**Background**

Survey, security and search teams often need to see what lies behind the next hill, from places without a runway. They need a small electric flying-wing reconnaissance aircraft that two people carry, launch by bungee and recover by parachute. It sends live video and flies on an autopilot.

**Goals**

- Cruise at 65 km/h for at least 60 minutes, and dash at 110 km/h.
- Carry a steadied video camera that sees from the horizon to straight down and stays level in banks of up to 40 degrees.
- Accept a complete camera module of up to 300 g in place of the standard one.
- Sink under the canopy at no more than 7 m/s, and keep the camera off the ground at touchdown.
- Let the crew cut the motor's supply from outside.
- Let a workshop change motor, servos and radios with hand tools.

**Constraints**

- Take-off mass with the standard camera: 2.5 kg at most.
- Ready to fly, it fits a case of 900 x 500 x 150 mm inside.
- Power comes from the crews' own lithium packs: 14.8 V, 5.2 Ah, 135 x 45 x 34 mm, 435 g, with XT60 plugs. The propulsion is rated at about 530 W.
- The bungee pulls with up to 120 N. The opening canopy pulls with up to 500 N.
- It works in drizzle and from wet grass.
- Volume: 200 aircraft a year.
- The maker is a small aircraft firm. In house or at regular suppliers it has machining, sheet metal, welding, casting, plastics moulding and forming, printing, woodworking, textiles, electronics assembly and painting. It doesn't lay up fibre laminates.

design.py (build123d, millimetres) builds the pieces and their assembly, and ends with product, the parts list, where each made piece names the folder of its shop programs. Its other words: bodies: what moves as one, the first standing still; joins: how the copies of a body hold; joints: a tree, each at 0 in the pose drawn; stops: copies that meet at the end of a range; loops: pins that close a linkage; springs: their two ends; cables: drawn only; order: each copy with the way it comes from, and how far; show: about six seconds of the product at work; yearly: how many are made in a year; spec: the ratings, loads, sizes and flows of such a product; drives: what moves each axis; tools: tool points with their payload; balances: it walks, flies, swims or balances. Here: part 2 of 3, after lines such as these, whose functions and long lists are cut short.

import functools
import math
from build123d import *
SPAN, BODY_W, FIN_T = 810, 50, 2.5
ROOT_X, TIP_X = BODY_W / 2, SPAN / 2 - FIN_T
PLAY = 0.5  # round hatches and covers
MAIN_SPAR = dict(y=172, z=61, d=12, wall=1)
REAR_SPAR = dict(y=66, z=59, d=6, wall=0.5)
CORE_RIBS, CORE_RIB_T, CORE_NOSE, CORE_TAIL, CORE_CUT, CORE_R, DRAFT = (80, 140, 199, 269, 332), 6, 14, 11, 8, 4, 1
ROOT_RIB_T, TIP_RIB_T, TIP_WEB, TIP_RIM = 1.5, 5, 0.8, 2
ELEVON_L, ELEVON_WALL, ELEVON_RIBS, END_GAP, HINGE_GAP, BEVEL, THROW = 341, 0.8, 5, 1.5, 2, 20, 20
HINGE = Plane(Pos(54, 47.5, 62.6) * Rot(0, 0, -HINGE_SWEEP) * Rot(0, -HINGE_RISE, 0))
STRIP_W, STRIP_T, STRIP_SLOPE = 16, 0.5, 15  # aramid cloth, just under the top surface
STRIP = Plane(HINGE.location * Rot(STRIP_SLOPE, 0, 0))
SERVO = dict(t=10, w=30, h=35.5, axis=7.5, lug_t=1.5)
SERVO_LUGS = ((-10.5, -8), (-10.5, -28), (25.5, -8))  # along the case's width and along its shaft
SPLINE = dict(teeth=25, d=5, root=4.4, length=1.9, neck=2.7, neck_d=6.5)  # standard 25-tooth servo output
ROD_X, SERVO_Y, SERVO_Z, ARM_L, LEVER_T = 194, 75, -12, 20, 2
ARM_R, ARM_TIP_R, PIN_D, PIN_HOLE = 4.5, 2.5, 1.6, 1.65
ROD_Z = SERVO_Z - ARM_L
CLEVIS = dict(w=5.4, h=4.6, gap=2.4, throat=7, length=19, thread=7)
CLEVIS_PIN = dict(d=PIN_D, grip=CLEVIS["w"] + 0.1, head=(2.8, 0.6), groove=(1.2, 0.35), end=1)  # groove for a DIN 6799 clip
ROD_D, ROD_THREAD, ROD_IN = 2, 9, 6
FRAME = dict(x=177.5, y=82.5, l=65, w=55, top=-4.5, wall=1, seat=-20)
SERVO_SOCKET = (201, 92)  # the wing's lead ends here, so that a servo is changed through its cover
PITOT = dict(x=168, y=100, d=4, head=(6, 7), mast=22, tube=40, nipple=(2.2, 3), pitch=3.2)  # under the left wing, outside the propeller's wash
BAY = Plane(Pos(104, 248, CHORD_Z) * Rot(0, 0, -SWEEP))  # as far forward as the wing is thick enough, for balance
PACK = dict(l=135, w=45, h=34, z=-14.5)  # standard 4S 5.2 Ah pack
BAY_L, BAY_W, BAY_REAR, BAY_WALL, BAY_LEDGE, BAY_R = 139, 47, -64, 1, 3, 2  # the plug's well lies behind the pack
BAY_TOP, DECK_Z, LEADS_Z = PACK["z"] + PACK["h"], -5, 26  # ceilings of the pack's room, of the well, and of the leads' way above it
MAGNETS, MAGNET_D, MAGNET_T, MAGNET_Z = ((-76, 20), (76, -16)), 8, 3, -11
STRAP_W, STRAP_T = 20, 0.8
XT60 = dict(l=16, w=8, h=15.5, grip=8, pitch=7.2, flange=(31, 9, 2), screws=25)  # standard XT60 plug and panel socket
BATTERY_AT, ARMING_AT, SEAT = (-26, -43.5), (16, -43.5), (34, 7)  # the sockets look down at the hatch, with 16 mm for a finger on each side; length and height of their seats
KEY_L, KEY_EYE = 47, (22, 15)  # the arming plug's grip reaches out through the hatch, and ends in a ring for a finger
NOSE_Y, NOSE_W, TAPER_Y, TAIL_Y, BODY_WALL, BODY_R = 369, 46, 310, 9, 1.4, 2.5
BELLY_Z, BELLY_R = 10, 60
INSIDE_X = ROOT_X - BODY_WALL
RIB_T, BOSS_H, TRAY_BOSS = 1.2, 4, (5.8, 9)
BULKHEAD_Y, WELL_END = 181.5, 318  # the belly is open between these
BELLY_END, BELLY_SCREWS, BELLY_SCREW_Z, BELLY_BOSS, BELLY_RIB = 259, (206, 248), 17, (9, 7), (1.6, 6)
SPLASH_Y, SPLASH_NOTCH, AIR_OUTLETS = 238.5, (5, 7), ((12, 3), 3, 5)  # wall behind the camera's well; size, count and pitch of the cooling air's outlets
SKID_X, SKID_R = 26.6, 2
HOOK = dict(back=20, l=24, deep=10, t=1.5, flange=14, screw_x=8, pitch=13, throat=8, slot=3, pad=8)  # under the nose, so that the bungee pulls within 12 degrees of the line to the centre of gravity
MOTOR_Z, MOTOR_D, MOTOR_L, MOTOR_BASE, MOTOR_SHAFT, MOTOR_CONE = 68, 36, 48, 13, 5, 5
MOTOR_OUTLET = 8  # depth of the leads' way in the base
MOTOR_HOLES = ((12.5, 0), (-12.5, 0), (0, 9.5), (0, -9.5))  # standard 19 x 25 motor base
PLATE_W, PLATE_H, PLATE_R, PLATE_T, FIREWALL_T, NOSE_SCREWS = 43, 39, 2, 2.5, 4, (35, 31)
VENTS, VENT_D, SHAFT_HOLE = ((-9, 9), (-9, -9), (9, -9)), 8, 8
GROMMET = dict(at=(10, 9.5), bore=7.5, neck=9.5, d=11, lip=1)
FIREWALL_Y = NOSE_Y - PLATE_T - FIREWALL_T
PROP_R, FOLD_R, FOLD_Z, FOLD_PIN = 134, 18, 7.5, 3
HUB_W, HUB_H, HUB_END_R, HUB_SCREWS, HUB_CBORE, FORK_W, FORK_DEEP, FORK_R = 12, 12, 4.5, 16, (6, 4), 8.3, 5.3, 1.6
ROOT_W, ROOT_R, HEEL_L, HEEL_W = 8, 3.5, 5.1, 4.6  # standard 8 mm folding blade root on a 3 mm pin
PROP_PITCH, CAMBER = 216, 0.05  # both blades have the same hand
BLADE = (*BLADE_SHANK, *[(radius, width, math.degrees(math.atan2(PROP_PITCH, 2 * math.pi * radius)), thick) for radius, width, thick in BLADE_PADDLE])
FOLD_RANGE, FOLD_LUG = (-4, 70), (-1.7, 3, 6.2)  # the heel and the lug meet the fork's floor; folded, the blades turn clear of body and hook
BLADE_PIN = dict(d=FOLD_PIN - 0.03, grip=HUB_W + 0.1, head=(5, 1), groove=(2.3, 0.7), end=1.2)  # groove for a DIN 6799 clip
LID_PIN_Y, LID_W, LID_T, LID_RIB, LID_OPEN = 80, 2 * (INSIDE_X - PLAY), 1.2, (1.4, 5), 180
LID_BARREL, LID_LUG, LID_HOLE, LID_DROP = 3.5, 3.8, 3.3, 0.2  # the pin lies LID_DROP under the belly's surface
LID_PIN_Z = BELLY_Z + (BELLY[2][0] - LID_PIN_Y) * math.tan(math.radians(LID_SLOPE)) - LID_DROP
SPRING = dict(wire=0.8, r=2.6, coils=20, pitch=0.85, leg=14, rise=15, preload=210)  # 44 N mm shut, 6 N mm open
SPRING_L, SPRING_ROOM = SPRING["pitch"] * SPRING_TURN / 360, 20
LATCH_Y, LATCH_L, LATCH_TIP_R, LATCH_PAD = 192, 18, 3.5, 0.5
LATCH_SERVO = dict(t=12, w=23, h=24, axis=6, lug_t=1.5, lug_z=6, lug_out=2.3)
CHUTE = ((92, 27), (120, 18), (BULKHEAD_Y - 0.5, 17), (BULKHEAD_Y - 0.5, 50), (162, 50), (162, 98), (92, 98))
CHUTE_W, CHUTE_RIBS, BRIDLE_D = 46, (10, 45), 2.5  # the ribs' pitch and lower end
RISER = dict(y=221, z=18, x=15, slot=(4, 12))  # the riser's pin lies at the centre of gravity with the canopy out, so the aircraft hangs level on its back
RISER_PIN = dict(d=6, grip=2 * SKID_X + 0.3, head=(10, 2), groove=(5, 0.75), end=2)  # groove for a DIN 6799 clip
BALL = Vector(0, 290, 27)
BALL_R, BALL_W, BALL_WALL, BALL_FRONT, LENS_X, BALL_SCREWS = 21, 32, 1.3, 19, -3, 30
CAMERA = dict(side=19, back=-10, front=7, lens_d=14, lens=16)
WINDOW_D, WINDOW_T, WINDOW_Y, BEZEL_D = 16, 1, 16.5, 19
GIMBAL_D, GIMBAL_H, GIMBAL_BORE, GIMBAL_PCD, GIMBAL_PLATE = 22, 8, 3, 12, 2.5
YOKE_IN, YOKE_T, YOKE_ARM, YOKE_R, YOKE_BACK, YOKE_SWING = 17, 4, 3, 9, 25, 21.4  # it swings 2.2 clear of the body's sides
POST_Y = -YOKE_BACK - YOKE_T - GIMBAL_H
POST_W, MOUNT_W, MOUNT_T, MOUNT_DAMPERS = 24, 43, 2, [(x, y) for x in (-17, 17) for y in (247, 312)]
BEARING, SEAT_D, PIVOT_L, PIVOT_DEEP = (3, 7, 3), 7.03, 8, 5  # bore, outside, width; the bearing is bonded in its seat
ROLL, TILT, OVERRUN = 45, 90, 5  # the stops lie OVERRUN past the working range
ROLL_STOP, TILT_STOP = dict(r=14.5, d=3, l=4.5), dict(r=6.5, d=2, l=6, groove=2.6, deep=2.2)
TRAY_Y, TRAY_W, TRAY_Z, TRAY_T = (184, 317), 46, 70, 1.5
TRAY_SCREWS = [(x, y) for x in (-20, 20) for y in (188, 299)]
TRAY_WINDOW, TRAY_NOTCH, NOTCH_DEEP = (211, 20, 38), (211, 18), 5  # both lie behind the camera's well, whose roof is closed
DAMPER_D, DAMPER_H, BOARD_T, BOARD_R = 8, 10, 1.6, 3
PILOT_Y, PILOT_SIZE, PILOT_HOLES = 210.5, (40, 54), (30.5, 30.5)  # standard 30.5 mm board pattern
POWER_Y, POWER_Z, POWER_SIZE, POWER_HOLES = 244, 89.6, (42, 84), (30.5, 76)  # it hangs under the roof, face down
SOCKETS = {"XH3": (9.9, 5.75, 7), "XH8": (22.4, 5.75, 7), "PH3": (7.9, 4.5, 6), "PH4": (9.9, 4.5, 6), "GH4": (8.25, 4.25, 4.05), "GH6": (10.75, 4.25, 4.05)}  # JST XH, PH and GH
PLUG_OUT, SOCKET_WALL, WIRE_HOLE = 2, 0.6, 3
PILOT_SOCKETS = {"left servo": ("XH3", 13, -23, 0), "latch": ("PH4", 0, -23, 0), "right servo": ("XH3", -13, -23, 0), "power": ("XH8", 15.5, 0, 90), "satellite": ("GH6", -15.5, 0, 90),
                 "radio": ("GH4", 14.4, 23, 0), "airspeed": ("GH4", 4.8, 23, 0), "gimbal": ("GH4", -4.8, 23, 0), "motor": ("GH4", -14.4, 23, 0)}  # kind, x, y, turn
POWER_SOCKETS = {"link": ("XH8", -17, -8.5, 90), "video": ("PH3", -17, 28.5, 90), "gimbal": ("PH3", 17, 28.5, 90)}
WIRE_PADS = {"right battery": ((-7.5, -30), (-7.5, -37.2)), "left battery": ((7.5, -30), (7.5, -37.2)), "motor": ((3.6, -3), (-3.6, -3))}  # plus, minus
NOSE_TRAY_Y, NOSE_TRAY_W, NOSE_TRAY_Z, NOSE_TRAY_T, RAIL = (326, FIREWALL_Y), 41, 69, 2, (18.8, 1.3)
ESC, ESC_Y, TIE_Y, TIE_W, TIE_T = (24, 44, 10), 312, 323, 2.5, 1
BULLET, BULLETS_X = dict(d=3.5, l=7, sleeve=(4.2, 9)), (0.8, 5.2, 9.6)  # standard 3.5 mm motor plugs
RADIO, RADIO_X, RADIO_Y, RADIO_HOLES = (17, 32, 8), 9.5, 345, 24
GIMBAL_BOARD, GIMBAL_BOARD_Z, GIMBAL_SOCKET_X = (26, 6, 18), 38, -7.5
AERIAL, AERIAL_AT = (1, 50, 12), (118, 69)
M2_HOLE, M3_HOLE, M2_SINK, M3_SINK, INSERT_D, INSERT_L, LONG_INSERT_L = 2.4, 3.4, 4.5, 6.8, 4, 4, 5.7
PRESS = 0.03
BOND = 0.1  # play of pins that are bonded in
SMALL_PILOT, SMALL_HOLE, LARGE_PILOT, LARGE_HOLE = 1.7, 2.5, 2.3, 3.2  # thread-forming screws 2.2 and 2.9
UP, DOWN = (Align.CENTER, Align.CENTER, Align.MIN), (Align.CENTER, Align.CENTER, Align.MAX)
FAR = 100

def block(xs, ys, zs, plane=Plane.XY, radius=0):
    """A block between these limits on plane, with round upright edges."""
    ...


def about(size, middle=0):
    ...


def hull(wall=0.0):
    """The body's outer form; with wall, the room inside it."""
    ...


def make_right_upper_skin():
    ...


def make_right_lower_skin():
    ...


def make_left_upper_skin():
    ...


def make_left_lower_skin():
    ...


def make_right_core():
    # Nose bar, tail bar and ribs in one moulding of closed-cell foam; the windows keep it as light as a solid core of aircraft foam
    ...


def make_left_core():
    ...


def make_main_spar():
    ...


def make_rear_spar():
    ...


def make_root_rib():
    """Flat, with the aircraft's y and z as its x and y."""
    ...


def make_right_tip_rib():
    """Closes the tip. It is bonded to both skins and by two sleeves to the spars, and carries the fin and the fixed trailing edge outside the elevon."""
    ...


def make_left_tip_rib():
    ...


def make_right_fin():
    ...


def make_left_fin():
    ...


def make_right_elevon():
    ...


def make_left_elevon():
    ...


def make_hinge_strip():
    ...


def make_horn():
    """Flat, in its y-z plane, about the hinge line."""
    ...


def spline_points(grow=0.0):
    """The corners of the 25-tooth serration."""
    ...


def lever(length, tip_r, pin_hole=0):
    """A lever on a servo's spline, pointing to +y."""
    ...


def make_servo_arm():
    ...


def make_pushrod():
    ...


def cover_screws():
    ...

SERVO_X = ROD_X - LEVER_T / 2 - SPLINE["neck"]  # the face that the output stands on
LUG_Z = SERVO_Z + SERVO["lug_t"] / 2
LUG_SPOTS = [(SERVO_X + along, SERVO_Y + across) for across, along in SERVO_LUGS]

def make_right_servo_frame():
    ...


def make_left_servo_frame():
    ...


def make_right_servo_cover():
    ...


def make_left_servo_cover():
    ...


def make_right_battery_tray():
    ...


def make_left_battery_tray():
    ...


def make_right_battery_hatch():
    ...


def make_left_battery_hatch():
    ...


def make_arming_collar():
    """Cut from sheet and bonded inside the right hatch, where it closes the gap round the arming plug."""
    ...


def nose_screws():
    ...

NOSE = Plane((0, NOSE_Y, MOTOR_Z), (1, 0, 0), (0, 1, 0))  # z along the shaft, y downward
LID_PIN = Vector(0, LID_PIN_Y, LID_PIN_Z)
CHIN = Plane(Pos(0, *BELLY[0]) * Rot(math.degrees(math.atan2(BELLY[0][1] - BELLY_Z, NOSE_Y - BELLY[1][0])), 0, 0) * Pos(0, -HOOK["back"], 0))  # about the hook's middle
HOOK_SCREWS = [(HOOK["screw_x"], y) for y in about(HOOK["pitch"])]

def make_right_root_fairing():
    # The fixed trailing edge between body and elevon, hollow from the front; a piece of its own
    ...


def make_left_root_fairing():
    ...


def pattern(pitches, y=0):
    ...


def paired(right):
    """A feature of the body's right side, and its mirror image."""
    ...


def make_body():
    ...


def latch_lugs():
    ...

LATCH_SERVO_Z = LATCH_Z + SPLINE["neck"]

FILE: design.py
def make_belly_cover():
    """Carries the latch servo, centres the riser's eye, walls the boards off from the camera's well, and lets the cooling air out."""
    wide, floor, (outlet, count, pitch) = about(2 * INSIDE_X - 2 * PLAY), BELLY_Z + 0.6, AIR_OUTLETS
    with BuildPart() as cover:
        add(block(wide, (BULKHEAD_Y + RIB_T + PLAY, BELLY_END), (0, BELLY_SCREW_Z)))
        add(hull(BODY_WALL), mode=Mode.SUBTRACT)
        for y in BELLY_SCREWS:
            add(paired(block((INSIDE_X - BELLY_BOSS[0], INSIDE_X - 0.1), about(BELLY_BOSS[1], y), (floor, BELLY_SCREW_Z + BELLY_BOSS[1] / 2))))
        add(block(wide, about(BELLY_RIB[0], BELLY_SCREWS[0]), (floor, BELLY_Z + BELLY_RIB[1])))
        add(block(about(2 * INSIDE_X - 0.6), (SPLASH_Y, SPLASH_Y + RIB_T), (floor, TRAY_Z - 0.3)))
        add(block((-ROOT_X, SPLASH_NOTCH[0] - INSIDE_X), about(4, SPLASH_Y), (TRAY_Z - SPLASH_NOTCH[1], FAR)), mode=Mode.SUBTRACT)  # way for the camera module's lead
        add(paired(block((RISER["slot"][0] / 2, RISER["slot"][0] / 2 + 2), (BELLY_SCREWS[0], SPLASH_Y + RIB_T / 2), (floor, RISER["z"] + RISER_PIN["d"] + 1))))
        add(hull(), mode=Mode.INTERSECT)
        with BuildSketch(Plane.XY.offset(BELLY_Z - 1)):
            with Locations((0, RISER["y"])):
                SlotOverall(RISER["slot"][1], RISER["slot"][0] - 0.4, rotation=90)
            with Locations([(x, RISER["y"]) for x in about(INSIDE_X + 3)]), GridLocations(0, pitch, 1, count):
                SlotOverall(*outlet)
        extrude(amount=BODY_WALL + 2, mode=Mode.SUBTRACT)
        with Locations(Location((0, RISER["y"], RISER["z"]), (0, 90, 0))):
            Cylinder(RISER_PIN["d"] / 2 + 0.3, BODY_W, mode=Mode.SUBTRACT)
        with Locations(Plane.XY.offset(BELLY_Z)):
            with Locations(latch_lugs()):
                Cylinder(2.2, LATCH_SERVO_Z + LATCH_SERVO["lug_z"] - BELLY_Z, align=UP)
            with Locations((0, LATCH_Y)):
                Cylinder(SPLINE["neck_d"] / 2 + 0.75, 10, mode=Mode.SUBTRACT)
        with Locations(Plane.XY.offset(LATCH_SERVO_Z + LATCH_SERVO["lug_z"])), Locations(latch_lugs()):
            Hole(SMALL_PILOT / 2, 6.5)
        with Locations([Location((x, y, BELLY_SCREW_Z), (0, 90, 0)) for y in BELLY_SCREWS for x in about(2 * INSIDE_X)]):
            Cylinder(LARGE_PILOT / 2, 2 * BELLY_BOSS[0] + 1, mode=Mode.SUBTRACT)
    return cover.part


def hook_outline():
    """The hook's blade from the side, about its middle and the chin. Its slot is open to the rear: the ring drops off when the bungee is slack, and only then the motor starts."""
    (rear, front), deep = about(HOOK["l"]), HOOK["deep"]
    with BuildSketch() as blade:
        Polygon((rear, -deep), (front - 8, -deep), (front, -4), (front, 0), (rear, 0), align=None)
        fillet(blade.vertices().group_by(Axis.Y)[0], 1)
        with Locations((rear, -5.5)):
            SlotOverall(2 * HOOK["throat"], HOOK["slot"], mode=Mode.SUBTRACT)
    return blade.sketch


def make_launch_hook():
    t = HOOK["t"]
    with BuildPart() as hook:
        with BuildSketch(Plane.XZ) as angle:
            Polygon((-t / 2, -HOOK["deep"]), (t / 2, -HOOK["deep"]), (t / 2, -t), (HOOK["flange"], -t), (HOOK["flange"], 0), (-t / 2, 0), align=None)
            fillet(angle.vertices().sort_by_distance((t / 2, -t, 0))[0], t)
            fillet(angle.vertices().sort_by_distance((-t / 2, 0, 0))[0], 2 * t)
        extrude(amount=HOOK["l"] / 2, both=True)
        with BuildSketch(Plane.YZ):
            add(hook_outline())
        extrude(amount=FAR, both=True, mode=Mode.INTERSECT)
        with Locations(HOOK_SCREWS):
            Hole(M3_HOLE / 2)
    return hook.part


# ================================================================ Nose and propeller
def nose_plate(wire_hole):
    """Seen from the front, with y downward."""
    with BuildSketch() as plate:
        RectangleRounded(PLATE_W, PLATE_H, PLATE_R)
        Circle(SHAFT_HOLE / 2, mode=Mode.SUBTRACT)
        with Locations(nose_screws()):
            Circle(M3_HOLE / 2, mode=Mode.SUBTRACT)
        with Locations([(x, -z) for x, z in VENTS]):
            Circle(VENT_D / 2, mode=Mode.SUBTRACT)
        with Locations((GROMMET["at"][0], -GROMMET["at"][1])):
            Circle(wire_hole / 2, mode=Mode.SUBTRACT)
    return plate.sketch


def make_firewall():
    with BuildPart() as wall:
        extrude(nose_plate(GROMMET["neck"]), amount=FIREWALL_T)
    return wall.part


def make_motor_plate():
    with BuildPart() as plate:
        extrude(nose_plate(GROMMET["d"] + 0.2), amount=PLATE_T)
        with Locations([Location((x, y, 0), (180, 0, 0)) for x, y in MOTOR_HOLES]):
            CounterSinkHole(M3_HOLE / 2, M3_SINK / 2, counter_sink_angle=90)
    return plate.part


def hub_outline():
    """The hub seen along its pins: x along the blades, y along the shaft."""
    with BuildSketch() as outline:
        with BuildLine():
            foot = Line((0, 0), (FOLD_R - FORK_DEEP - 1.7, 0))
            end = CenterArc((FOLD_R, FOLD_Z), HUB_END_R, -65, 155)
            Line(foot @ 1, end @ 0)
            Line(end @ 1, (0, HUB_H))
            mirror(about=Plane.YZ)
        make_face()
    return outline.sketch


def make_hub():
    """Piloted on the motor's shaft and screwed to its bell, so that nothing stands ahead of the blades."""
    with BuildPart() as hub:
        with BuildSketch(Plane.XZ):
            add(hub_outline())
            with Locations([(x, FOLD_Z) for x in about(2 * FOLD_R)]):
                Circle(FOLD_PIN / 2, mode=Mode.SUBTRACT)
        extrude(amount=HUB_W / 2, both=True)
        with BuildSketch():
            with Locations([(x, 0) for x in about(2 * (FOLD_R - FORK_DEEP + 10))]):
                RectangleRounded(20, FORK_W, FORK_R)
        extrude(amount=HUB_H, mode=Mode.SUBTRACT)
        with Locations((0, 0, HUB_H)):
            Hole(MOTOR_SHAFT / 2)
            with GridLocations(HUB_SCREWS, 0, 2, 1):
                CounterBoreHole(M3_HOLE / 2, HUB_CBORE[0] / 2, HUB_CBORE[1])
    return hub.part


def blade_point(row, across, side):
    """A point of a blade section: across runs from -1 at the trailing edge to 1, side is 1 in front and -1 behind."""
    radius, width, angle, thick = row
    rise = across * width / 2 * math.tan(math.radians(angle)) + CAMBER * (width - BLADE[0][1]) * (0.5 - across**2)
    return Vector(radius - FOLD_R, across * width / 2, rise + side * thick / 2 * max(1 - across**2, 0) ** 0.36 * (1 + 0.12 * across))


def blade_rows():
    """The blade's sections at close, even steps."""
    lines = [Edge.make_spline([(row[0], row[k]) for row in BLADE], parameters=[row[0] for row in BLADE]).geom_adaptor() for k in (1, 2, 3)]
    radii = [BLADE[0][0] + (PROP_R - BLADE[0][0]) * k / 28 for k in range(29)]
    return [(r, *(line.Value(r).Y() for line in lines)) for r in radii]


@functools.cache
def blade_blank():
    """About its pin: x outward, y to the leading edge, z forward."""
    with BuildPart() as blade:
        turns = [2 * math.pi * k / 16 for k in range(16)]
        add(Solid.make_loft([Wire([Edge.make_spline([blade_point(row, math.sin(t), math.copysign(1, -math.cos(t))) for t in turns], periodic=True, parameters=list(range(17)))]) for row in blade_rows()]))
        Cylinder(ROOT_R, ROOT_W, rotation=(90, 0, 0))
        with BuildSketch():  # the heel, which stops the blade against the fork
            Rectangle(HEEL_L, HEEL_W, align=(Align.MAX, Align.CENTER))
        extrude(amount=ROOT_R - 0.1, taper=DRAFT)
        with BuildPart():  # the lug, whose slanted face meets the fork's floor when the blade is folded
            with BuildSketch(), Locations((sum(FOLD_LUG[:2]) / 2, 0)):
                Rectangle(FOLD_LUG[1] - FOLD_LUG[0], HEEL_W)
            extrude(amount=-FOLD_LUG[2], taper=DRAFT)
            split(bisect_by=Plane(Rot(0, -FOLD_RANGE[1], 0) * Plane.YZ.offset(-FORK_DEEP).location))
    return blade.part


def make_blade():
    with BuildPart() as blade:
        add(blade_blank())
        Cylinder((FOLD_PIN + 0.1) / 2, 2 * ROOT_W, rotation=(90, 0, 0), mode=Mode.SUBTRACT)
    return blade.part


def grooved_pin(d, grip, head, groove, end):
    """The head hangs under z = 0, the shank points up."""
    with BuildPart() as pin:
        Cylinder(head[0] / 2, head[1], align=DOWN)
        Cylinder(d / 2, grip + groove[1] + end, align=UP)
        chamfer(pin.edges().sort_by(Axis.Z)[-1], round(d / 10, 1))
        with BuildSketch(Plane.XY.offset(grip)):
            Circle(d)
            Circle(groove[0] / 2, mode=Mode.SUBTRACT)
        extrude(amount=groove[1], mode=Mode.SUBTRACT)
    return pin.part


def make_blade_pin():
    return grooved_pin(**BLADE_PIN)


# ================================================================ Parachute
def spring_legs():
    """Root and tip of the leg on the bulkhead, then of the leg on the lid, about the pin."""
    along = Vector(0, math.cos(math.radians(SPRING["rise"])), math.sin(math.radians(SPRING["rise"])))
    first, second = Vector(-SPRING_L / 2, -SPRING["r"], 0), Vector(SPRING_L / 2, along.Z * SPRING["r"], -along.Y * SPRING["r"])
    return first, first + Vector(0, 0, SPRING["leg"]), second, second + along * SPRING["leg"]


def make_parachute_lid():
    """Hinged at the belly's surface: it folds right back under the tail, where the riser can't break it."""
    knuckles, zs = 2 * (ROOT_X - BOSS_H - 0.4), (0, LID_PIN_Z + 10)
    leg = Plane(Location(LID_PIN + spring_legs()[2]) * Rot(SPRING["rise"], 0, 0))
    with BuildPart() as lid:
        add(block(about(LID_W), (LID_PIN_Y, BULKHEAD_Y + RIB_T), zs))
        add(hull(LID_T), mode=Mode.SUBTRACT)
        add(block(about(BODY_W), (BULKHEAD_Y - 1, NOSE_Y), (BELLY_Z + LID_T, FAR)), mode=Mode.SUBTRACT)  # flat, where it meets the bulkhead
        with BuildPart():  # stiffening ribs, and the seat of the spring's leg
            for x in (*about(LID_W - 8), *about(SPRING_ROOM + LID_RIB[0])):
                add(block(about(LID_RIB[0], x), (LID_PIN_Y, BULKHEAD_Y - 2), zs))
            add(block(about(4, SPRING_L / 2), (LID_PIN_Y, LID_PIN_Y + SPRING["leg"] + 4), zs))
            add(hull().moved(Pos(0, 0, LID_T + LID_RIB[1])), mode=Mode.SUBTRACT)
        add(hull(), mode=Mode.INTERSECT)
        with Locations(Location(LID_PIN, (0, 90, 0))):
            Cylinder(LID_BARREL, knuckles)
            Cylinder(LID_HOLE / 2, BODY_W, mode=Mode.SUBTRACT)
            Cylinder(LID_BARREL + PLAY, SPRING_ROOM, mode=Mode.SUBTRACT)
            with Locations([(0, 0, z) for z in about(knuckles + 5)]):
                Cylinder(LID_LUG + PLAY, 5, mode=Mode.SUBTRACT)  # room for the body's lugs
        add(block(about(SPRING["wire"] + 0.6), (-2, SPRING["leg"] + 1.5), (-SPRING["wire"] / 2, 12), leg), mode=Mode.SUBTRACT)
        with BuildSketch(), Locations((RISER["x"], BULKHEAD_Y)):  # the riser comes in here
            SlotOverall(22, BRIDLE_D + 1, rotation=90)
        extrude(amount=FAR, mode=Mode.SUBTRACT)
        with BuildSketch(Plane((0, LATCH_Y - LATCH_L, BELLY_Z), z_dir=(0, 0, -1))):  # the latch rides up onto this pad
            Circle(5.5)
        extrude(amount=LATCH_PAD, taper=70)
    return lid.part


def make_lid_spring():
    first, first_tip, second, second_tip = spring_legs()
    with BuildPart() as spring:
        with BuildSketch(Plane.YZ):
            Circle(SPRING["r"] + SPRING["wire"] / 2 - 0.02)
            Circle(SPRING["r"] - SPRING["wire"] / 2 + 0.02, mode=Mode.SUBTRACT)
        extrude(amount=SPRING_L / 2 + SPRING["wire"] / 4, both=True)
        for root, tip in ((first, first_tip), (second, second_tip)):
            with BuildSketch(Plane(root, z_dir=tip - root)):
                Circle(SPRING["wire"] / 2)
            extrude(amount=SPRING["leg"])
    return spring.part


def make_latch():
    return lever(LATCH_L, LATCH_TIP_R)


# ================================================================ Camera mount
def gimbal_holes(turn=90):
    return [(GIMBAL_PCD / 2 * math.cos(math.radians(a)), GIMBAL_PCD / 2 * math.sin(math.radians(a))) for a in (turn, turn + 120, turn + 240)]


ROLL_MOTOR = Plane((0, POST_Y, 0), (-1, 0, 0), (0, 1, 0))  # about the ball's middle; z from the motor's base to its bell
TILT_MOTOR = Plane((YOKE_IN, 0, 0), (0, 0, 1), (-1, 0, 0))
BALL_FLOOR = 2


def sunk(plane, height, way):
    """Places of the three screws of a gimbal motor, their heads at height along its axis and facing that way."""
    return [plane.location * Location((x, y, height), (0, 90 - 90 * way, 0)) for x, y in gimbal_holes()]


def make_camera_mount():
    """About the ball's middle: a frame on four dampers, and the post of the roll motor."""
    top = TRAY_Z - DAMPER_H - BALL.Z
    rear, front = MOUNT_DAMPERS[0][1] - BALL.Y, MOUNT_DAMPERS[1][1] - BALL.Y
    with BuildPart() as mount:
        with BuildSketch(Plane.XY.offset(top - MOUNT_T)):
            with Locations((0, (rear + front) / 2)):
                RectangleRounded(MOUNT_W, front - rear + 9, 4)
            with Locations((0, 0)):
                RectangleRounded(POST_W - 4, 38, 5, mode=Mode.SUBTRACT)
            with Locations([(x, y - BALL.Y) for x, y in MOUNT_DAMPERS]):
                Circle(M3_HOLE / 2, mode=Mode.SUBTRACT)
        extrude(amount=MOUNT_T)
        with BuildSketch(ROLL_MOTOR):
            Circle(POST_W / 2 - 1)
            Polygon((POST_W / 2 - 1, 0), (POST_W / 2, top - 1), (-POST_W / 2, top - 1), (1 - POST_W / 2, 0), align=None)
            Circle(GIMBAL_BORE / 2 + 0.5, mode=Mode.SUBTRACT)
        extrude(amount=-YOKE_T)
        for x in about(POST_W - 4):  # gussets
            with BuildSketch(Plane.YZ.offset(x)):
                Polygon((POST_Y, top - 14), (POST_Y + 13, top - 1), (POST_Y, top - 1), align=None)
            extrude(amount=0.8, both=True)
        with BuildSketch(ROLL_MOTOR):  # the yoke's pegs stop on this lug
            reach, half = ROLL_STOP["r"] + ROLL_STOP["d"], 90 - ROLL - OVERRUN - math.degrees(math.asin(ROLL_STOP["d"] / 2 / ROLL_STOP["r"]))
            Polygon((0, 0), *[(x, reach) for x in about(2 * reach * math.tan(math.radians(half)))[::-1]], align=None)
            Circle(reach - 0.5, mode=Mode.INTERSECT)
            Circle(GIMBAL_D / 2 + 1, mode=Mode.SUBTRACT)
        extrude(amount=GIMBAL_H - 1)
        with Locations(sunk(ROLL_MOTOR, -YOKE_T, -1)):
            CounterSinkHole(M2_HOLE / 2, M2_SINK / 2, YOKE_T + 1, 90)
    return mount.part


def make_camera_yoke():
    outside = YOKE_IN + YOKE_T
    with BuildPart() as yoke:
        with BuildSketch() as plan:
            with Locations((-outside, -YOKE_BACK - YOKE_T)):
                Rectangle(outside + YOKE_IN + YOKE_ARM, YOKE_BACK + YOKE_T + YOKE_R + 1, align=(Align.MIN, Align.MIN))
            with Locations((0, -YOKE_BACK)):
                Rectangle(2 * YOKE_IN, FAR, align=(Align.CENTER, Align.MIN), mode=Mode.SUBTRACT)
            fillet(plan.vertices().group_by(Axis.Y)[1], 2)
            fillet(plan.vertices().group_by(Axis.Y)[0], 5)
        extrude(amount=YOKE_R + 1, both=True)
        with BuildSketch(Plane.YZ):
            with Locations((-FAR / 2, 0)):
                SlotCenterToCenter(FAR, 2 * YOKE_R)
        extrude(amount=FAR, both=True, mode=Mode.INTERSECT)
        Cylinder(YOKE_SWING, FAR, rotation=(90, 0, 0), mode=Mode.INTERSECT)
        with Locations(ROLL_MOTOR.offset(GIMBAL_H)), GridLocations(2 * ROLL_STOP["r"], 0, 2, 1):
            Cylinder(ROLL_STOP["d"] / 2, ROLL_STOP["l"], align=DOWN)  # pegs of the roll stop
        with Locations(sunk(ROLL_MOTOR, GIMBAL_H + YOKE_T, 1) + sunk(TILT_MOTOR, -YOKE_ARM, -1)):
            CounterSinkHole(M2_HOLE / 2, M2_SINK / 2, YOKE_T + 1, 90)
        with Locations(ROLL_MOTOR.offset(GIMBAL_H + YOKE_T), TILT_MOTOR):
            Hole(GIMBAL_BORE / 2 + 0.5, YOKE_T + 1)
        with Locations(Plane((-outside, 0, 0), z_dir=(-1, 0, 0))):
            CounterBoreHole(2.8, SEAT_D / 2, BEARING[2], YOKE_T + 1)  # seat of a 683 bearing
        with Locations(Location((-outside, -TILT_STOP["r"], 0), (0, -90, 0))):
            Hole((TILT_STOP["d"] + BOND) / 2, YOKE_T + 1)  # seat of the tilt stop's pin
        with Locations((outside - YOKE_T / 2, -17, 0)):
            Box(YOKE_T + 2, 5, 5, mode=Mode.SUBTRACT)  # way for the camera's lead
    return yoke.part


@functools.cache
def ball():
    """Both shells as one, with the camera's pocket, the window's groove and the tilt motor's recess."""
    lens, half = Plane((LENS_X, 0, 0), z_dir=(0, 1, 0)), CAMERA["side"] / 2
    with BuildPart() as shell:
        Sphere(BALL_R, rotation=(0, 90, 0))
        add(block(about(BALL_W), (-FAR, BALL_FRONT), about(FAR)), mode=Mode.INTERSECT)
        with BuildPart(mode=Mode.SUBTRACT):
            Sphere(BALL_R - BALL_WALL, rotation=(0, 90, 0))
            add(block(about(BALL_W - 2 * BALL_WALL), (-FAR, CAMERA["lens"] - 1), about(FAR)), mode=Mode.INTERSECT)
            add(block(about(FAR), (CAMERA["back"] - 1.2, CAMERA["front"] + 1.2), about(2 * half + 2.6)), mode=Mode.SUBTRACT)
            with Locations(TILT_MOTOR):
                Cylinder(GIMBAL_D / 2 + 1.8, GIMBAL_H + BALL_FLOOR, align=UP, mode=Mode.SUBTRACT)
            with Locations([(0, 0, z) for z in about(BALL_SCREWS)]):
                Cylinder(3.4, FAR, rotation=(0, 90, 0), mode=Mode.SUBTRACT)
        with Locations(lens.offset(BALL_FRONT)):
            Cylinder(BEZEL_D / 2, 5, align=DOWN)
            Hole(CAMERA["lens_d"] / 2 + 0.25, BALL_FRONT - CAMERA["front"] + 1)
        with Locations(lens.offset(WINDOW_Y - 0.1)):
            Cylinder(WINDOW_D / 2 + 0.3, WINDOW_T + 0.2, align=UP, mode=Mode.SUBTRACT)
        add(block((LENS_X - half - 0.1, YOKE_IN - GIMBAL_H - BALL_FLOOR), (CAMERA["back"] - 0.1, CAMERA["front"] + 0.1), about(2 * half + 0.2)), mode=Mode.SUBTRACT)
        with Locations(TILT_MOTOR):
            Cylinder(GIMBAL_D / 2 + 0.6, GIMBAL_H, align=UP, mode=Mode.SUBTRACT)
            Cylinder(GIMBAL_BORE / 2 + 0.5, GIMBAL_H + BALL_FLOOR + 1, align=UP, mode=Mode.SUBTRACT)
    return shell.part


def make_motor_shell():
    with BuildPart() as shell:
        add(ball())
        split(bisect_by=Plane.YZ.offset(LENS_X))
        with Locations(sunk(TILT_MOTOR, GIMBAL_H + BALL_FLOOR, 1)):
            CounterSinkHole(M2_HOLE / 2, M2_SINK / 2, BALL_FLOOR + 1, 90)
        with Locations([Location((LENS_X, 0, z), (0, -90, 0)) for z in about(BALL_SCREWS)]):
            Hole(SMALL_PILOT / 2, 7)
    return shell.part


def make_pivot_shell():
    with BuildPart() as shell:
        add(ball())
        split(bisect_by=Plane.YZ.offset(LENS_X), keep=Keep.BOTTOM)
        with Locations([Location((LENS_X - 1.5 - 20, 0, z), (0, -90, 0)) for z in about(BALL_SCREWS)]):
            CounterBoreHole(SMALL_HOLE / 2, 2.3, 20)
        with Locations(Location((-BALL_W / 2, 0, 0), (0, -90, 0))):
            Hole((BEARING[0] + BOND) / 2, PIVOT_DEEP)
        with BuildSketch(Plane.YZ.offset(-BALL_W / 2)):  # the tilt stop's pin runs in this groove
            past = OVERRUN - math.degrees((TILT_STOP["groove"] - TILT_STOP["d"]) / 2 / TILT_STOP["r"])
            with BuildLine(mode=Mode.PRIVATE):
                track = CenterArc((0, 0), TILT_STOP["r"], 180 - past, TILT + 2 * past)
            SlotArc(track, TILT_STOP["groove"])
        extrude(amount=TILT_STOP["deep"], mode=Mode.SUBTRACT)
    return shell.part


# ================================================================ Trays and boards
def make_equipment_tray():
    with BuildPart() as tray:
        with BuildSketch():
            with Locations((0, sum(TRAY_Y) / 2)):
                RectangleRounded(TRAY_W, TRAY_Y[1] - TRAY_Y[0], 3)
            with Locations((0, TRAY_WINDOW[0])):
                RectangleRounded(*TRAY_WINDOW[1:], 4, mode=Mode.SUBTRACT)
            with Locations([(x, TRAY_NOTCH[0]) for x in about(TRAY_W)]):
                RectangleRounded(2 * NOTCH_DEEP, TRAY_NOTCH[1], 2, mode=Mode.SUBTRACT)
            with Locations((0, ESC_Y)):  # the nose tray's tongue fills this
                RectangleRounded(ESC[0] + 2 * PLAY, ESC[1] + 2 * PLAY, 1.5, mode=Mode.SUBTRACT)
            with Locations(TRAY_SCREWS + MOUNT_DAMPERS + pattern(PILOT_HOLES, PILOT_Y)):
                Circle(M3_HOLE / 2, mode=Mode.SUBTRACT)
        extrude(amount=TRAY_T)
    return tray.part


RADIO_SCREWS = pattern((2 * RADIO_X, RADIO_HOLES), RADIO_Y)


def make_nose_tray():
    """Bonded to the firewall: motor, controller and radios are plugged together on the bench, and slide in and out of the nose as one."""
    with BuildPart() as tray:
        with BuildSketch() as plan:
            with Locations((0, sum(NOSE_TRAY_Y) / 2)):
                Rectangle(NOSE_TRAY_W, NOSE_TRAY_Y[1] - NOSE_TRAY_Y[0])
            with Locations((0, ESC_Y)):
                Rectangle(*ESC[:2])
            fillet([v for v in plan.vertices() if v.Y < NOSE_TRAY_Y[1] - 1], 2.5)
        extrude(amount=NOSE_TRAY_T)
        with Locations(Plane.XY.offset(NOSE_TRAY_T)), Locations(RADIO_SCREWS):
            CounterSinkHole(M2_HOLE / 2, M2_SINK / 2, counter_sink_angle=90)
    return tray.part


def board(size, holes, wires=()):
    with BuildPart() as bare:
        with BuildSketch():
            RectangleRounded(*size, BOARD_R)
            with Locations(pattern(holes)):
                Circle(LARGE_HOLE / 2, mode=Mode.SUBTRACT)
            for pair in wires:
                with Locations(pair):
                    Circle(WIRE_HOLE / 2, mode=Mode.SUBTRACT)
        extrude(amount=BOARD_T)
    return bare.part


def make_autopilot_board():
    return board(PILOT_SIZE, PILOT_HOLES)


def make_power_board():
    return board(POWER_SIZE, POWER_HOLES, WIRE_PADS.values())


# ================================================================ Bought units
def make_motor_stator():
    """Base, bearing tube and wound stack; z forward from the mounting face, y downward."""
    with BuildPart() as stator:
        Cylinder(MOTOR_D / 2, MOTOR_BASE, align=UP)
        chamfer(stator.edges().filter_by(GeomType.CIRCLE), 1)
        with Locations((0, 0, MOTOR_BASE)):
            Cylinder(MOTOR_D / 2 - 3.5, MOTOR_L - MOTOR_BASE - MOTOR_CONE - 2, align=UP)
        with BuildSketch(Plane.XY.offset(MOTOR_BASE + 1)):
            with PolarLocations(MOTOR_D / 2 - 5, 12):
                Rectangle(9, 1.5)
        extrude(amount=MOTOR_L, mode=Mode.SUBTRACT)
        with BuildSketch():
            Circle(MOTOR_SHAFT / 2 + 0.03)
            with Locations([(x, -z) for x, z in VENTS]):
                Circle(VENT_D / 2 - 1)
        extrude(amount=MOTOR_L, mode=Mode.SUBTRACT)
        with Locations(MOTOR_HOLES):
            Cylinder(1.5, 7, align=UP, mode=Mode.SUBTRACT)
        with Locations((GROMMET["at"][0], -GROMMET["at"][1])):
            Cylinder(GROMMET["bore"] / 2, MOTOR_OUTLET, align=UP, mode=Mode.SUBTRACT)  # the phase leads leave through the base
    return stator.part


def make_motor_bell():
    with BuildPart() as bell:
        with BuildSketch(Plane.XZ):
            r, rear, roof = MOTOR_D / 2, MOTOR_BASE + 0.6, MOTOR_L - MOTOR_CONE - 1
            Polygon((0, -2), (MOTOR_SHAFT / 2, -2), (MOTOR_SHAFT / 2, roof), (r - 3, roof), (r - 3, rear), (r - 0.5, rear), (r, rear + 0.5), (r, MOTOR_L - MOTOR_CONE / 2), (r - MOTOR_CONE, MOTOR_L),
                    (MOTOR_SHAFT / 2 - 0.01, MOTOR_L), (MOTOR_SHAFT / 2 - 0.01, MOTOR_L + 7.5), (MOTOR_SHAFT / 2 - 0.5, MOTOR_L + 8), (0, MOTOR_L + 8), align=None)
        revolve(axis=Axis.Z)
        with BuildSketch(Plane.XY.offset(MOTOR_BASE + 3)):  # flutes along the can
            with PolarLocations(MOTOR_D / 2 + 1, 8):
                Circle(1.6)
        extrude(amount=MOTOR_L, mode=Mode.SUBTRACT)
        with Locations((0, 0, MOTOR_L)):
            with GridLocations(HUB_SCREWS, 0, 2, 1):
                Hole(1.5, MOTOR_CONE + 0.5)
            with GridLocations(10, 19, 2, 2):
                Hole(2.5, MOTOR_CONE + 2)
    return bell.part


def servo_case(size, lugs, lug_block):
    """z along the output, from the face that it stands on; x through the thickness."""
    with BuildPart() as case:
        add(block(about(size["t"]), (-size["axis"], size["w"] - size["axis"]), (-size["h"], 0), radius=1))
        for lug in lug_block:
            add(lug)
        with Locations(lugs):
            Cylinder(SMALL_HOLE / 2, size["lug_t"] + 0.2, mode=Mode.SUBTRACT)
        Cylinder(SPLINE["d"] / 2 + 0.03, 6, align=DOWN, mode=Mode.SUBTRACT)
    return case.part


def make_elevon_servo_case():
    lugs = [block(about(SERVO["lug_t"]), about(6.4, y), about(6.4, z)) for y, z in SERVO_LUGS]
    return servo_case(SERVO, [Location((0, y, z), (0, 90, 0)) for y, z in SERVO_LUGS], lugs)


def make_latch_servo_case():
    size = LATCH_SERVO
    ends = (-size["axis"] - size["lug_out"], size["w"] - size["axis"] + size["lug_out"])
    lugs = [block(about(size["t"] - 4), (ends[0] - 2.2, ends[1] + 2.2), (-size["lug_z"] - size["lug_t"], -size["lug_z"]))]
    return servo_case(size, [(0, y, -size["lug_z"] - size["lug_t"] / 2) for y in ends], lugs)


def make_servo_output():
    with BuildPart() as output:
        Cylinder(SPLINE["d"] / 2, 5.9, align=DOWN)
        with Locations((0, 0, 0.05)):
            Cylinder(SPLINE["neck_d"] / 2, SPLINE["neck"] - 0.05, align=UP)
        Cylinder(SPLINE["d"] / 2, 1, align=UP)
        with BuildSketch(Plane.XY.offset(SPLINE["neck"])):
            Polygon(*spline_points(), align=None)
        extrude(amount=SPLINE["length"])
        with Locations((0, 0, SPLINE["neck"] + SPLINE["length"])):
            Hole(1.25, 6)
    return output.part


def make_clevis():
    """About its pin, along z; the rod leaves toward +y."""
    with BuildPart() as clevis:
        with BuildSketch():
            with Locations((0, CLEVIS["throat"] / 2)):
                SlotCenterToCenter(CLEVIS["throat"], CLEVIS["h"], rotation=90)
            Circle(PIN_HOLE / 2, mode=Mode.SUBTRACT)
        extrude(amount=CLEVIS["w"] / 2, both=True)
        barrel = Plane((0, CLEVIS["length"], 0), z_dir=(0, 1, 0))
        with Locations(barrel):
            Cylinder(2, CLEVIS["length"] - CLEVIS["throat"], align=DOWN)
            Hole(ROD_D / 2, CLEVIS["thread"])
        Box(2 * CLEVIS["h"], 2 * CLEVIS["throat"], CLEVIS["gap"], mode=Mode.SUBTRACT)
    return clevis.part


def make_gimbal_stator():
    with BuildPart() as stator:
        Cylinder(GIMBAL_D / 2, GIMBAL_PLATE, align=UP)
        Cylinder(GIMBAL_D / 2 - 2, GIMBAL_H - GIMBAL_PLATE - 0.3, align=UP)
        Cylinder(GIMBAL_BORE / 2 + 0.73, 2 * GIMBAL_H, mode=Mode.SUBTRACT)
        with Locations(gimbal_holes()):
            Cylinder(1, GIMBAL_PLATE + 0.5, align=UP, mode=Mode.SUBTRACT)
    return stator.part


def make_gimbal_rotor():
    with BuildPart() as rotor:
        with BuildSketch(Plane.XZ):
            r, roof, bore = GIMBAL_D / 2, GIMBAL_H - GIMBAL_PLATE, GIMBAL_BORE / 2
            Polygon((bore, 0.3), (bore + 0.7, 0.3), (bore + 0.7, roof), (r - 1.7, roof), (r - 1.7, GIMBAL_PLATE + 0.3), (r, GIMBAL_PLATE + 0.3), (r, GIMBAL_H), (bore, GIMBAL_H), align=None)
        revolve(axis=Axis.Z)
        with Locations(Plane.XY.offset(GIMBAL_H)), Locations(gimbal_holes()):
            Hole(1, GIMBAL_PLATE + 0.1)
    return rotor.part


def make_camera():
    with BuildPart() as camera:
        add(block(about(CAMERA["side"]), (CAMERA["back"], CAMERA["front"]), about(CAMERA["side"])))
        chamfer(camera.edges().filter_by(Axis.Y), 1)
        with Locations(Plane((0, CAMERA["lens"], 0), z_dir=(0, 1, 0))):
            Cylinder(CAMERA["lens_d"] / 2, CAMERA["lens"] - CAMERA["front"], align=DOWN)
            Hole(4.5, 0.6)
    return camera.part


def ring(outside, bore, height):
    with BuildPart() as part:
        with BuildSketch():
            Circle(outside / 2)
            if bore:
                Circle(bore / 2, mode=Mode.SUBTRACT)
        extrude(amount=height)
    return part.part


def unit(size, radius=1.5, holes=()):
    """A cased unit that stands on z = 0, with tapped M2 holes in its top."""
    with BuildPart() as case:
        add(block(about(size[0]), about(size[1]), (0, size[2]), radius=radius))
        for y in holes:
            with Locations((0, y, size[2])):
                Hole(1, 5)
    return case.part


def make_battery():
    with BuildPart() as pack:
        Box(PACK["l"], PACK["w"], PACK["h"], align=UP)
        fillet(pack.edges().filter_by(Axis.X), 3)
    return pack.part


def band(width, height, radius, thick, length):
    """A closed strap round width x height, which lie along y and z."""
    with BuildPart() as strap:
        with BuildSketch(Plane.YZ):
            RectangleRounded(width + 2 * thick, height + 2 * thick, radius + thick)
            RectangleRounded(width, height, radius, mode=Mode.SUBTRACT)
        extrude(amount=length / 2, both=True)
    return strap.part


def make_xt60_socket():
    """For a panel. Its mouth and flange are on z = 0, and look up."""
    length, wide, thick = XT60["flange"]
    with BuildPart() as socket:
        Box(XT60["w"], XT60["l"], XT60["h"], align=DOWN)
        add(block(about(wide), about(length), (-thick, 0), radius=2))
        Box(XT60["w"] - 1.6, XT60["l"] - 1.6, XT60["grip"] - 0.5, align=DOWN, mode=Mode.SUBTRACT)
        with GridLocations(0, XT60["screws"], 1, 2):
            Hole(SMALL_HOLE / 2)
    return socket.part


def make_xt60_plug():
    with BuildPart() as plug:
        Box(XT60["w"], XT60["l"], XT60["grip"], align=UP)
        chamfer(plug.edges().group_by(Axis.Z)[-1], 0.8)
        Box(XT60["w"] - 1.6 + PRESS, XT60["l"] - 1.6, XT60["grip"] - 0.5, align=DOWN)
    return plug.part


def make_arming_plug():
    with BuildPart() as plug:
        Box(XT60["w"], XT60["l"], KEY_L - KEY_EYE[0] + 4, align=UP)
        with BuildSketch(Plane.YZ), Locations((0, KEY_L - KEY_EYE[0] / 2)):
            Circle(KEY_EYE[0] / 2)
        extrude(amount=XT60["w"] / 4, both=True)
        with Locations((0, 0, KEY_L - KEY_EYE[0] / 2)):
            Cylinder(KEY_EYE[1] / 2, XT60["l"], rotation=(0, 90, 0), mode=Mode.SUBTRACT)
        Box(XT60["w"] - 1.6 + PRESS, XT60["l"] - 1.6, XT60["grip"] - 0.5, align=DOWN)
    return plug.part

def make_motor_controller():
    """An XT60 socket in its rear end, three bullet sockets in its front."""
    with BuildPart() as case:
        add(unit(ESC, 1))
        with Locations((0, -ESC[1] / 2, ESC[2] / 2)):
            Box(XT60["l"] - 1.6, 2 * (XT60["grip"] - 0.5), XT60["w"] - 1.6, mode=Mode.SUBTRACT)
        with Locations([Location((x, ESC[1] / 2, ESC[2] / 2), (-90, 0, 0)) for x in BULLETS_X]):
            Hole(BULLET["d"] / 2, BULLET["l"] + 0.5)
    return case.part


def make_bullet():
    with BuildPart() as plug:
        Cylinder(BULLET["sleeve"][0] / 2, BULLET["sleeve"][1], align=UP)
        Cylinder((BULLET["d"] + PRESS) / 2, BULLET["l"], align=DOWN)
    return plug.part


def make_socket(kind):
    length, width, height = SOCKETS[kind]
    with BuildPart() as socket:
        Box(length, width, height, align=UP)
        with Locations((0, 0, 1.5)):
            Box(length - 2 * SOCKET_WALL, width - 2 * SOCKET_WALL, height, align=UP, mode=Mode.SUBTRACT)
        with Locations((0, width / 2, 1.5)):
            Box(2, 2, height, align=UP, mode=Mode.SUBTRACT)  # key
    return socket.part


def make_plug(kind):
    length, width, height = SOCKETS[kind]
    with BuildPart() as plug:
        with Locations((0, 0, 1.5)):
            Box(length - 2 * SOCKET_WALL + PRESS, width - 2 * SOCKET_WALL, height + PLUG_OUT - 1.5, align=UP)
        with Locations((0, width / 2 - SOCKET_WALL, 1.5)):
            Box(1.8, 2 * SOCKET_WALL, height + PLUG_OUT - 1.5, align=UP)
    return plug.part


def make_damper():
    with BuildPart() as damper:
        with BuildSketch(Plane.XZ):
            with BuildLine():
                r = DAMPER_D / 2
                Polyline((r, 1), (r, 0), (1.5, 0), (1.5, 4.2), (0, 4.2), (0, DAMPER_H - 4.2), (1.5, DAMPER_H - 4.2), (1.5, DAMPER_H), (r, DAMPER_H), (r, DAMPER_H - 1))
                ThreePointArc((r, DAMPER_H - 1), (r - 0.8, DAMPER_H / 2), (r, 1))
            make_face()
        revolve(axis=Axis.Z)
    return damper.part


def make_grommet():
    with BuildPart() as grommet:
        add(ring(GROMMET["neck"], GROMMET["bore"], FIREWALL_T))
        for z, height in ((-GROMMET["lip"], GROMMET["lip"]), (FIREWALL_T, PLATE_T)):  # the front lip lines the motor plate's hole
            with Locations((0, 0, z)):
                add(ring(GROMMET["d"], GROMMET["bore"], height))
    return grommet.part


def make_pitot_tube():
    """The mast hangs down from the origin, the tube points forward. Its mouth leads to one nipple, the ring of static holes to the other; the ways inside are left out"""
    bend, r, mast = 6, PITOT["d"] / 2, PITOT["mast"]
    with BuildPart() as pitot:
        with BuildLine(Plane.YZ) as path:
            FilletPolyline((0, 0), (0, -mast), (PITOT["tube"], -mast), radius=bend)
        with BuildSketch():
            Circle(r)
        sweep(path=path.wire())
        Cylinder(PITOT["head"][0] / 2, PITOT["head"][1], align=DOWN)
        with GridLocations(PITOT["pitch"], 0, 2, 1):
            add(ring(PITOT["nipple"][0], 1.2, PITOT["nipple"][1]))
        with Locations(Location((0, PITOT["tube"], -mast), (-90, 0, 0))):
            Hole(0.8, 3 * PITOT["d"])
        with Locations((0, PITOT["tube"] - 4 * PITOT["d"], -mast)):
            for turn in (0, 90):
                Cylinder(0.4, 2 * PITOT["d"], rotation=(0, turn, 0), mode=Mode.SUBTRACT)
    return pitot.part


def make_parachute():
    with BuildPart() as pack:
        with BuildSketch(Plane.YZ) as side:
            Polygon(*CHUTE, align=None)
            fillet(side.vertices().group_by(Axis.Y)[-1], 8)
        extrude(amount=CHUTE_W / 2, both=True)
    return pack.part


def make_bridle():
    """The spliced eye of the canopy's riser, round its pin."""
    with BuildPart() as bridle:
        Torus((RISER_PIN["d"] + BRIDLE_D) / 2, BRIDLE_D / 2, rotation=(0, 90, 0))
    return bridle.part


# ================================================================ Standard parts
def screw(kind, d, length, head_d, head_h, key=0):
    """The face that bears on the work is on z = 0."""
    r, R = d / 2, head_d / 2
    tip = [(0, -length), (0.2, -length), (r, 0.8 * d - length)] if kind == "tapping" else [(0, -length), (r - 0.12 * d, -length), (r, 0.12 * d - length)]
    head = {"sunk": [(r, -head_h), (R, 0), (0, 0)], "cap": [(r, 0), (R, 0), (R, 0.9 * head_h), (R - 0.1 * head_h, head_h), (0, head_h)]}.get(kind)
    with BuildPart() as part:
        with BuildSketch(Plane.XZ):
            with BuildLine():
                if head:
                    Polyline(*tip, *head, close=True)
                else:
                    Polyline((R * 0.5, head_h), (0, head_h), *tip, (r, 0), (R, 0), (R, 0.2 * head_h))
                    RadiusArc((R * 0.5, head_h), (R, 0.2 * head_h), R)
            make_face()
        revolve(axis=Axis.Z)
        with BuildSketch(Plane.XY.offset(0 if kind == "sunk" else head_h)):
            if key:
                RegularPolygon(key / 2, 6, major_radius=False)
            else:
                Rectangle(0.5 * head_d, 0.5)
                Rectangle(0.5, 0.5 * head_d)
        extrude(amount=-0.6 * head_h, mode=Mode.SUBTRACT)
    return part.part


def dowel(d, length):
    with BuildPart() as pin:
        Cylinder(d / 2, length, align=UP)
        chamfer(pin.edges().filter_by(GeomType.CIRCLE), d / 10)
    return pin.part


def make_nut():
    with BuildPart() as nut:
        with BuildSketch():
            RegularPolygon(2, 6, major_radius=False)
            Circle(ROD_D / 2, mode=Mode.SUBTRACT)
        extrude(amount=1.6)
    return nut.part


def make_insert(length):
    with BuildPart() as insert:
        Cylinder(INSERT_D / 2, length, align=DOWN)
        Hole(1.5)
    return insert.part


def e_clip(groove, outside, thick):
    """DIN 6799, open toward +x."""
    with BuildPart() as clip:
        with BuildSketch():
            Circle(outside / 2)
            Circle(groove / 2, mode=Mode.SUBTRACT)
            Rectangle(outside, 0.84 * groove, align=(Align.MIN, Align.CENTER), mode=Mode.SUBTRACT)
        extrude(amount=thick)
    return clip.part


# ================================================================ Places
def place(origin, z, x=None):
    return Plane(Vector(origin), x_dir=x, z_dir=z).location


def opposite(spot):
    """The same place on the left wing, for a piece that is symmetric about its y-z plane."""
    p = Plane(spot)
    return place((-p.origin.X, p.origin.Y, p.origin.Z), (-p.z_dir.X, p.z_dir.Y, p.z_dir.Z), (p.x_dir.X, -p.x_dir.Y, -p.x_dir.Z))


def both(spots):
    """These places on the right wing, then on the left."""
    return [*spots, *map(opposite, spots)]


def in_hinge(x, y, z):
    return tuple(HINGE.from_local_coords((x, y, z)))


def along_hinge(x, y, z, turn=0):
    """z outward along the hinge line; y forward, or turned from there by turn."""
    return HINGE.location * place((x, y, z), (1, 0, 0), (0, 0, -1)) * Rot(0, 0, turn)


HOME, FLIP = Location(), Rot(0, 180, 0)
SIDEWAYS = lambda x: Plane.YZ.offset(x).location
OUTPUT = along_hinge(SERVO_X, SERVO_Y, SERVO_Z, -90)
LATCH_OUTPUT = place((0, LATCH_Y, LATCH_SERVO_Z), (0, 0, -1), (-1, 0, 0)) * Rot(0, 0, 180)
ON_SPLINE = [*both([OUTPUT]), LATCH_OUTPUT]
CLEVISES = both([along_hinge(ROD_X, SERVO_Y, ROD_Z, 180), along_hinge(ROD_X, 0, ROD_Z)])
CLEVIS_PINS = both([along_hinge(ROD_X + CLEVIS["w"] / 2, y, ROD_Z, 90) * FLIP for y in (SERVO_Y, 0)])
LID_HINGE = place(LID_PIN + Vector(ROOT_X, 0, 0), (-1, 0, 0), (0, 0, 1))
BATTERY_PLUG, ARMING_PLUG = (BAY.location * place((x, y, DECK_Z - XT60["flange"][2]), (0, 0, -1), (0, 1, 0)) for x, y in (BATTERY_AT, ARMING_AT))
POWER_SEATS = [*both([BATTERY_PLUG]), ARMING_PLUG]
SERVO_PLUGS = both([HINGE.location * place((*SERVO_SOCKET, FRAME["top"] - FRAME["wall"]), (0, 0, -1), (0, 1, 0))])
RISER_HINGE = place((SKID_X, RISER["y"], RISER["z"]), (-1, 0, 0), (0, 0, 1))
ESC_REAR, ESC_FRONT, ESC_Z = *about(ESC[1], ESC_Y), NOSE_TRAY_Z + NOSE_TRAY_T + ESC[2] / 2
CONTROLLER_Y = BALL.Y + POST_Y - YOKE_T - GIMBAL_BOARD[1] / 2
GIMBAL_PLUG = Pos(GIMBAL_SOCKET_X, CONTROLLER_Y, GIMBAL_BOARD_Z) * FLIP
HUB = NOSE.location * Pos(0, 0, MOTOR_L)
FOLDS = [HUB * Rot(0, 0, turn) * Pos(FOLD_R, 0, FOLD_Z) for turn in (0, 180)]
FOLD_PINS = [fold * Rot(90, 0, 0) * Pos(0, 0, -HUB_W / 2) for fold in FOLDS]
FIREWALL = NOSE.location * Pos(0, 0, FIREWALL_Y - NOSE_Y)
GIMBAL = Location(BALL)
PILOT = Location((0, PILOT_Y, TRAY_Z - DAMPER_H)) * FLIP
POWER = Location((0, POWER_Y, POWER_Z)) * FLIP
DAMPERS = pattern(PILOT_HOLES, PILOT_Y) + MOUNT_DAMPERS
SOCKET_SPOTS = [(kind, at * Pos(x, y, BOARD_T) * Rot(0, 0, turn)) for at, table in ((PILOT, PILOT_SOCKETS), (POWER, POWER_SOCKETS)) for kind, x, y, turn in table.values()]
sockets = lambda kind: [spot for name, spot in SOCKET_SPOTS if name == kind]

if __name__ == "__main__":
    root_rib, strip, horn, arm, rod, blade, blade_pin = make_root_rib(), make_hinge_strip(), make_horn(), make_servo_arm(), make_pushrod(), make_blade(), make_blade_pin()
    servo, output, clevis, clevis_pin, battery, damper = make_elevon_servo_case(), make_servo_output(), make_clevis(), grooved_pin(**CLEVIS_PIN), make_battery(), make_damper()
    xt60_socket, xt60_plug, gimbal_stator, gimbal_rotor = make_xt60_socket(), make_xt60_plug(), make_gimbal_stator(), make_gimbal_rotor()
    strap = band(PACK["w"], PACK["h"] + BAY_WALL, 0.5, STRAP_T, STRAP_W)
    aerial, magnet, insert, long_insert, washer = unit(AERIAL, 0), ring(MAGNET_D, 0, MAGNET_T), make_insert(INSERT_L), make_insert(LONG_INSERT_L), ring(6, 2.7, 0.5)
    radio, nut, bullet, clip, small_clip = unit(RADIO, holes=about(RADIO_HOLES)), make_nut(), make_bullet(), e_clip(BLADE_PIN["groove"][0], 6, 0.6), e_clip(CLEVIS_PIN["groove"][0], 3.2, 0.3)
    sunk_m3, sunk_m2, middle_m2, short_m2 = screw("sunk", 3, 8, 6.72, 1.86, 2), *(screw("sunk", 2, length, 4.48, 1.24, 1.3) for length in (6, 5, 4))
    button, hook_screw, long_button = (screw("button", 3, length, 5.7, 1.65, 2) for length in (5, 8, 12))
    arm_screw, hub_screw = screw("button", 2.5, 5, 4.7, 1.4, 1.5), screw("cap", 3, 12, 5.5, 3, 2.5)
    small_screw, large_screw = screw("tapping", 2.2, 6.5, 4.2, 1.8), screw("tapping", 2.9, 9.5, 5.5, 2.4)
    socket, plug = {kind: make_socket(kind) for kind in SOCKETS}, {kind: make_plug(kind) for kind in SOCKETS}
    assembly = Compound(children=[
        HOME * make_body(),  # Body-1
        HOME * make_right_root_fairing(),  # Right root fairing-1
        HOME * make_left_root_fairing(),  # Left root fairing-1
        Pos(0, MAIN_SPAR["y"], MAIN_SPAR["z"]) * make_main_spar(),  # Main spar-1
        Pos(0, REAR_SPAR["y"], REAR_SPAR["z"]) * make_rear_spar(),  # Rear spar-1
        HOME * make_right_core(),  # Right core-1
        HOME * make_left_core(),  # Left core-1
        HOME * make_right_upper_skin(),  # Right upper skin-1
        HOME * make_left_upper_skin(),  # Left upper skin-1
        HOME * make_right_lower_skin(),  # Right lower skin-1
        HOME * make_left_lower_skin(),  # Left lower skin-1
        *[SIDEWAYS(x) * root_rib for x in (ROOT_X, -ROOT_X - ROOT_RIB_T)],  # Root rib
        HOME * make_right_tip_rib(),  # Right tip rib-1
        HOME * make_left_tip_rib(),  # Left tip rib-1
        SIDEWAYS(TIP_X) * make_right_fin(),  # Right fin-1
        SIDEWAYS(-SPAN / 2) * make_left_fin(),  # Left fin-1
        *[spot * aerial for spot in both([Pos(TIP_X - TIP_WEB - AERIAL[0] / 2, AERIAL_AT[0], AERIAL_AT[1] - AERIAL[2] / 2)])],  # Aerial
        HOME * make_right_elevon(),  # Right elevon-1
        HOME * make_left_elevon(),  # Left elevon-1
        *[spot * strip for spot in both([STRIP.location * Pos(ELEVON_L / 2, 0, -STRIP_T / 2)])],  # Hinge strip
        *[spot * horn for spot in both([HINGE.location * Pos(ROD_X, 0, 0)])],  # Horn
        HOME * make_right_servo_frame(),  # Right servo frame-1
        HOME * make_left_servo_frame(),  # Left servo frame-1
        *[spot * servo for spot in both([along_hinge(SERVO_X, SERVO_Y, SERVO_Z)])],  # Elevon servo
        *[spot * output for spot in both([OUTPUT])],  # Elevon servo output
        *[spot * arm for spot in both([OUTPUT * Pos(0, 0, SPLINE["neck"])])],  # Servo arm
        *[spot * Pos(0, 0, SPLINE["neck"] + LEVER_T) * washer for spot in ON_SPLINE],  # Spline washer
        *[spot * Pos(0, 0, SPLINE["neck"] + LEVER_T + 0.5) * arm_screw for spot in ON_SPLINE],  # Spline screw
        *[spot * small_screw for spot in both([HINGE.location * Pos(x, y, LUG_Z - SERVO["lug_t"]) * FLIP for x, y in LUG_SPOTS])],  # Servo screw
        *[spot * socket["XH3"] for spot in SERVO_PLUGS],  # Servo socket
        *[spot * plug["XH3"] for spot in SERVO_PLUGS],  # Servo plug
        *[spot * rod for spot in both([HINGE.location * place((ROD_X, SERVO_Y / 2, ROD_Z), (0, 1, 0))])],  # Pushrod
        *[spot * clevis for spot in CLEVISES],  # Clevis
        *[spot * place((0, CLEVIS["length"], 0), (0, 1, 0)) * nut for spot in CLEVISES],  # Lock nut
        *[spot * clevis_pin for spot in CLEVIS_PINS],  # Clevis pin
        *[spot * Pos(0, 0, CLEVIS_PIN["grip"] + 0.02) * Rot(0, 0, 90) * small_clip for spot in CLEVIS_PINS],  # Clevis clip
        HOME * make_right_servo_cover(),  # Right servo cover-1
        HOME * make_left_servo_cover(),  # Left servo cover-1
        *[spot * small_screw for spot in both([HINGE.location * Pos(x, y, FRAME["seat"] - 1.2) * FLIP for x, y in cover_screws()])],  # Cover screw
        opposite(HINGE.location * Pos(PITOT["x"], PITOT["y"], FRAME["seat"])) * make_pitot_tube(),  # Pitot tube-1
        HOME * make_right_battery_tray(),  # Right battery tray-1
        HOME * make_left_battery_tray(),  # Left battery tray-1
        *[spot * battery for spot in both([BAY.location * Pos(0, 0, PACK["z"])])],  # Battery
        *[spot * strap for spot in both([BAY.location * Pos(0, 0, PACK["z"] + (PACK["h"] + BAY_WALL) / 2)])],  # Battery strap
        *[spot * xt60_socket for spot in POWER_SEATS],  # Power socket
        *[spot * Pos(0, y, 0) * small_screw for spot in POWER_SEATS for y in about(XT60["screws"])],  # Socket screw
        *[spot * xt60_plug for spot in both([BATTERY_PLUG])],  # Battery plug
        ARMING_PLUG * make_arming_plug(),  # Arming plug-1
        HOME * make_right_battery_hatch(),  # Right battery hatch-1
        HOME * make_left_battery_hatch(),  # Left battery hatch-1
        HOME * make_arming_collar(),  # Arming collar-1
        *[spot * magnet for z in (MAGNET_Z, MAGNET_Z - MAGNET_T) for spot in both([BAY.location * Pos(x, y, z) for x, y in MAGNETS])],  # Magnet
        FIREWALL * make_firewall(),  # Firewall-1
        FIREWALL * Pos(GROMMET["at"][0], -GROMMET["at"][1], 0) * make_grommet(),  # Grommet-1
        FIREWALL * Pos(0, 0, FIREWALL_T) * make_motor_plate(),  # Motor plate-1
        *[FIREWALL * Pos(x, y, 0) * long_insert for x, y in nose_screws()],  # Nose insert
        *[NOSE.location * Pos(x, y, 0) * long_button for x, y in nose_screws()],  # Nose screw
        NOSE.location * make_motor_stator(),  # Motor stator-1
        NOSE.location * make_motor_bell(),  # Motor bell-1
        *[NOSE.location * Pos(x, y, -PLATE_T) * FLIP * sunk_m3 for x, y in MOTOR_HOLES],  # Motor screw
        HUB * make_hub(),  # Hub-1
        *[HUB * Pos(x, 0, HUB_H - HUB_CBORE[1]) * hub_screw for x in about(HUB_SCREWS)],  # Hub screw
        *[spot * blade for spot in FOLDS],  # Blade
        *[spot * blade_pin for spot in FOLD_PINS],  # Blade pin
        *[spot * Pos(0, 0, BLADE_PIN["grip"] + 0.05) * clip for spot in FOLD_PINS],  # Blade clip
        HOME * make_belly_cover(),  # Belly cover-1
        *[spot * large_screw for spot in both([place((SKID_X, y, BELLY_SCREW_Z), (1, 0, 0)) for y in BELLY_SCREWS])],  # Belly screw
        CHIN.location * make_launch_hook(),  # Launch hook-1
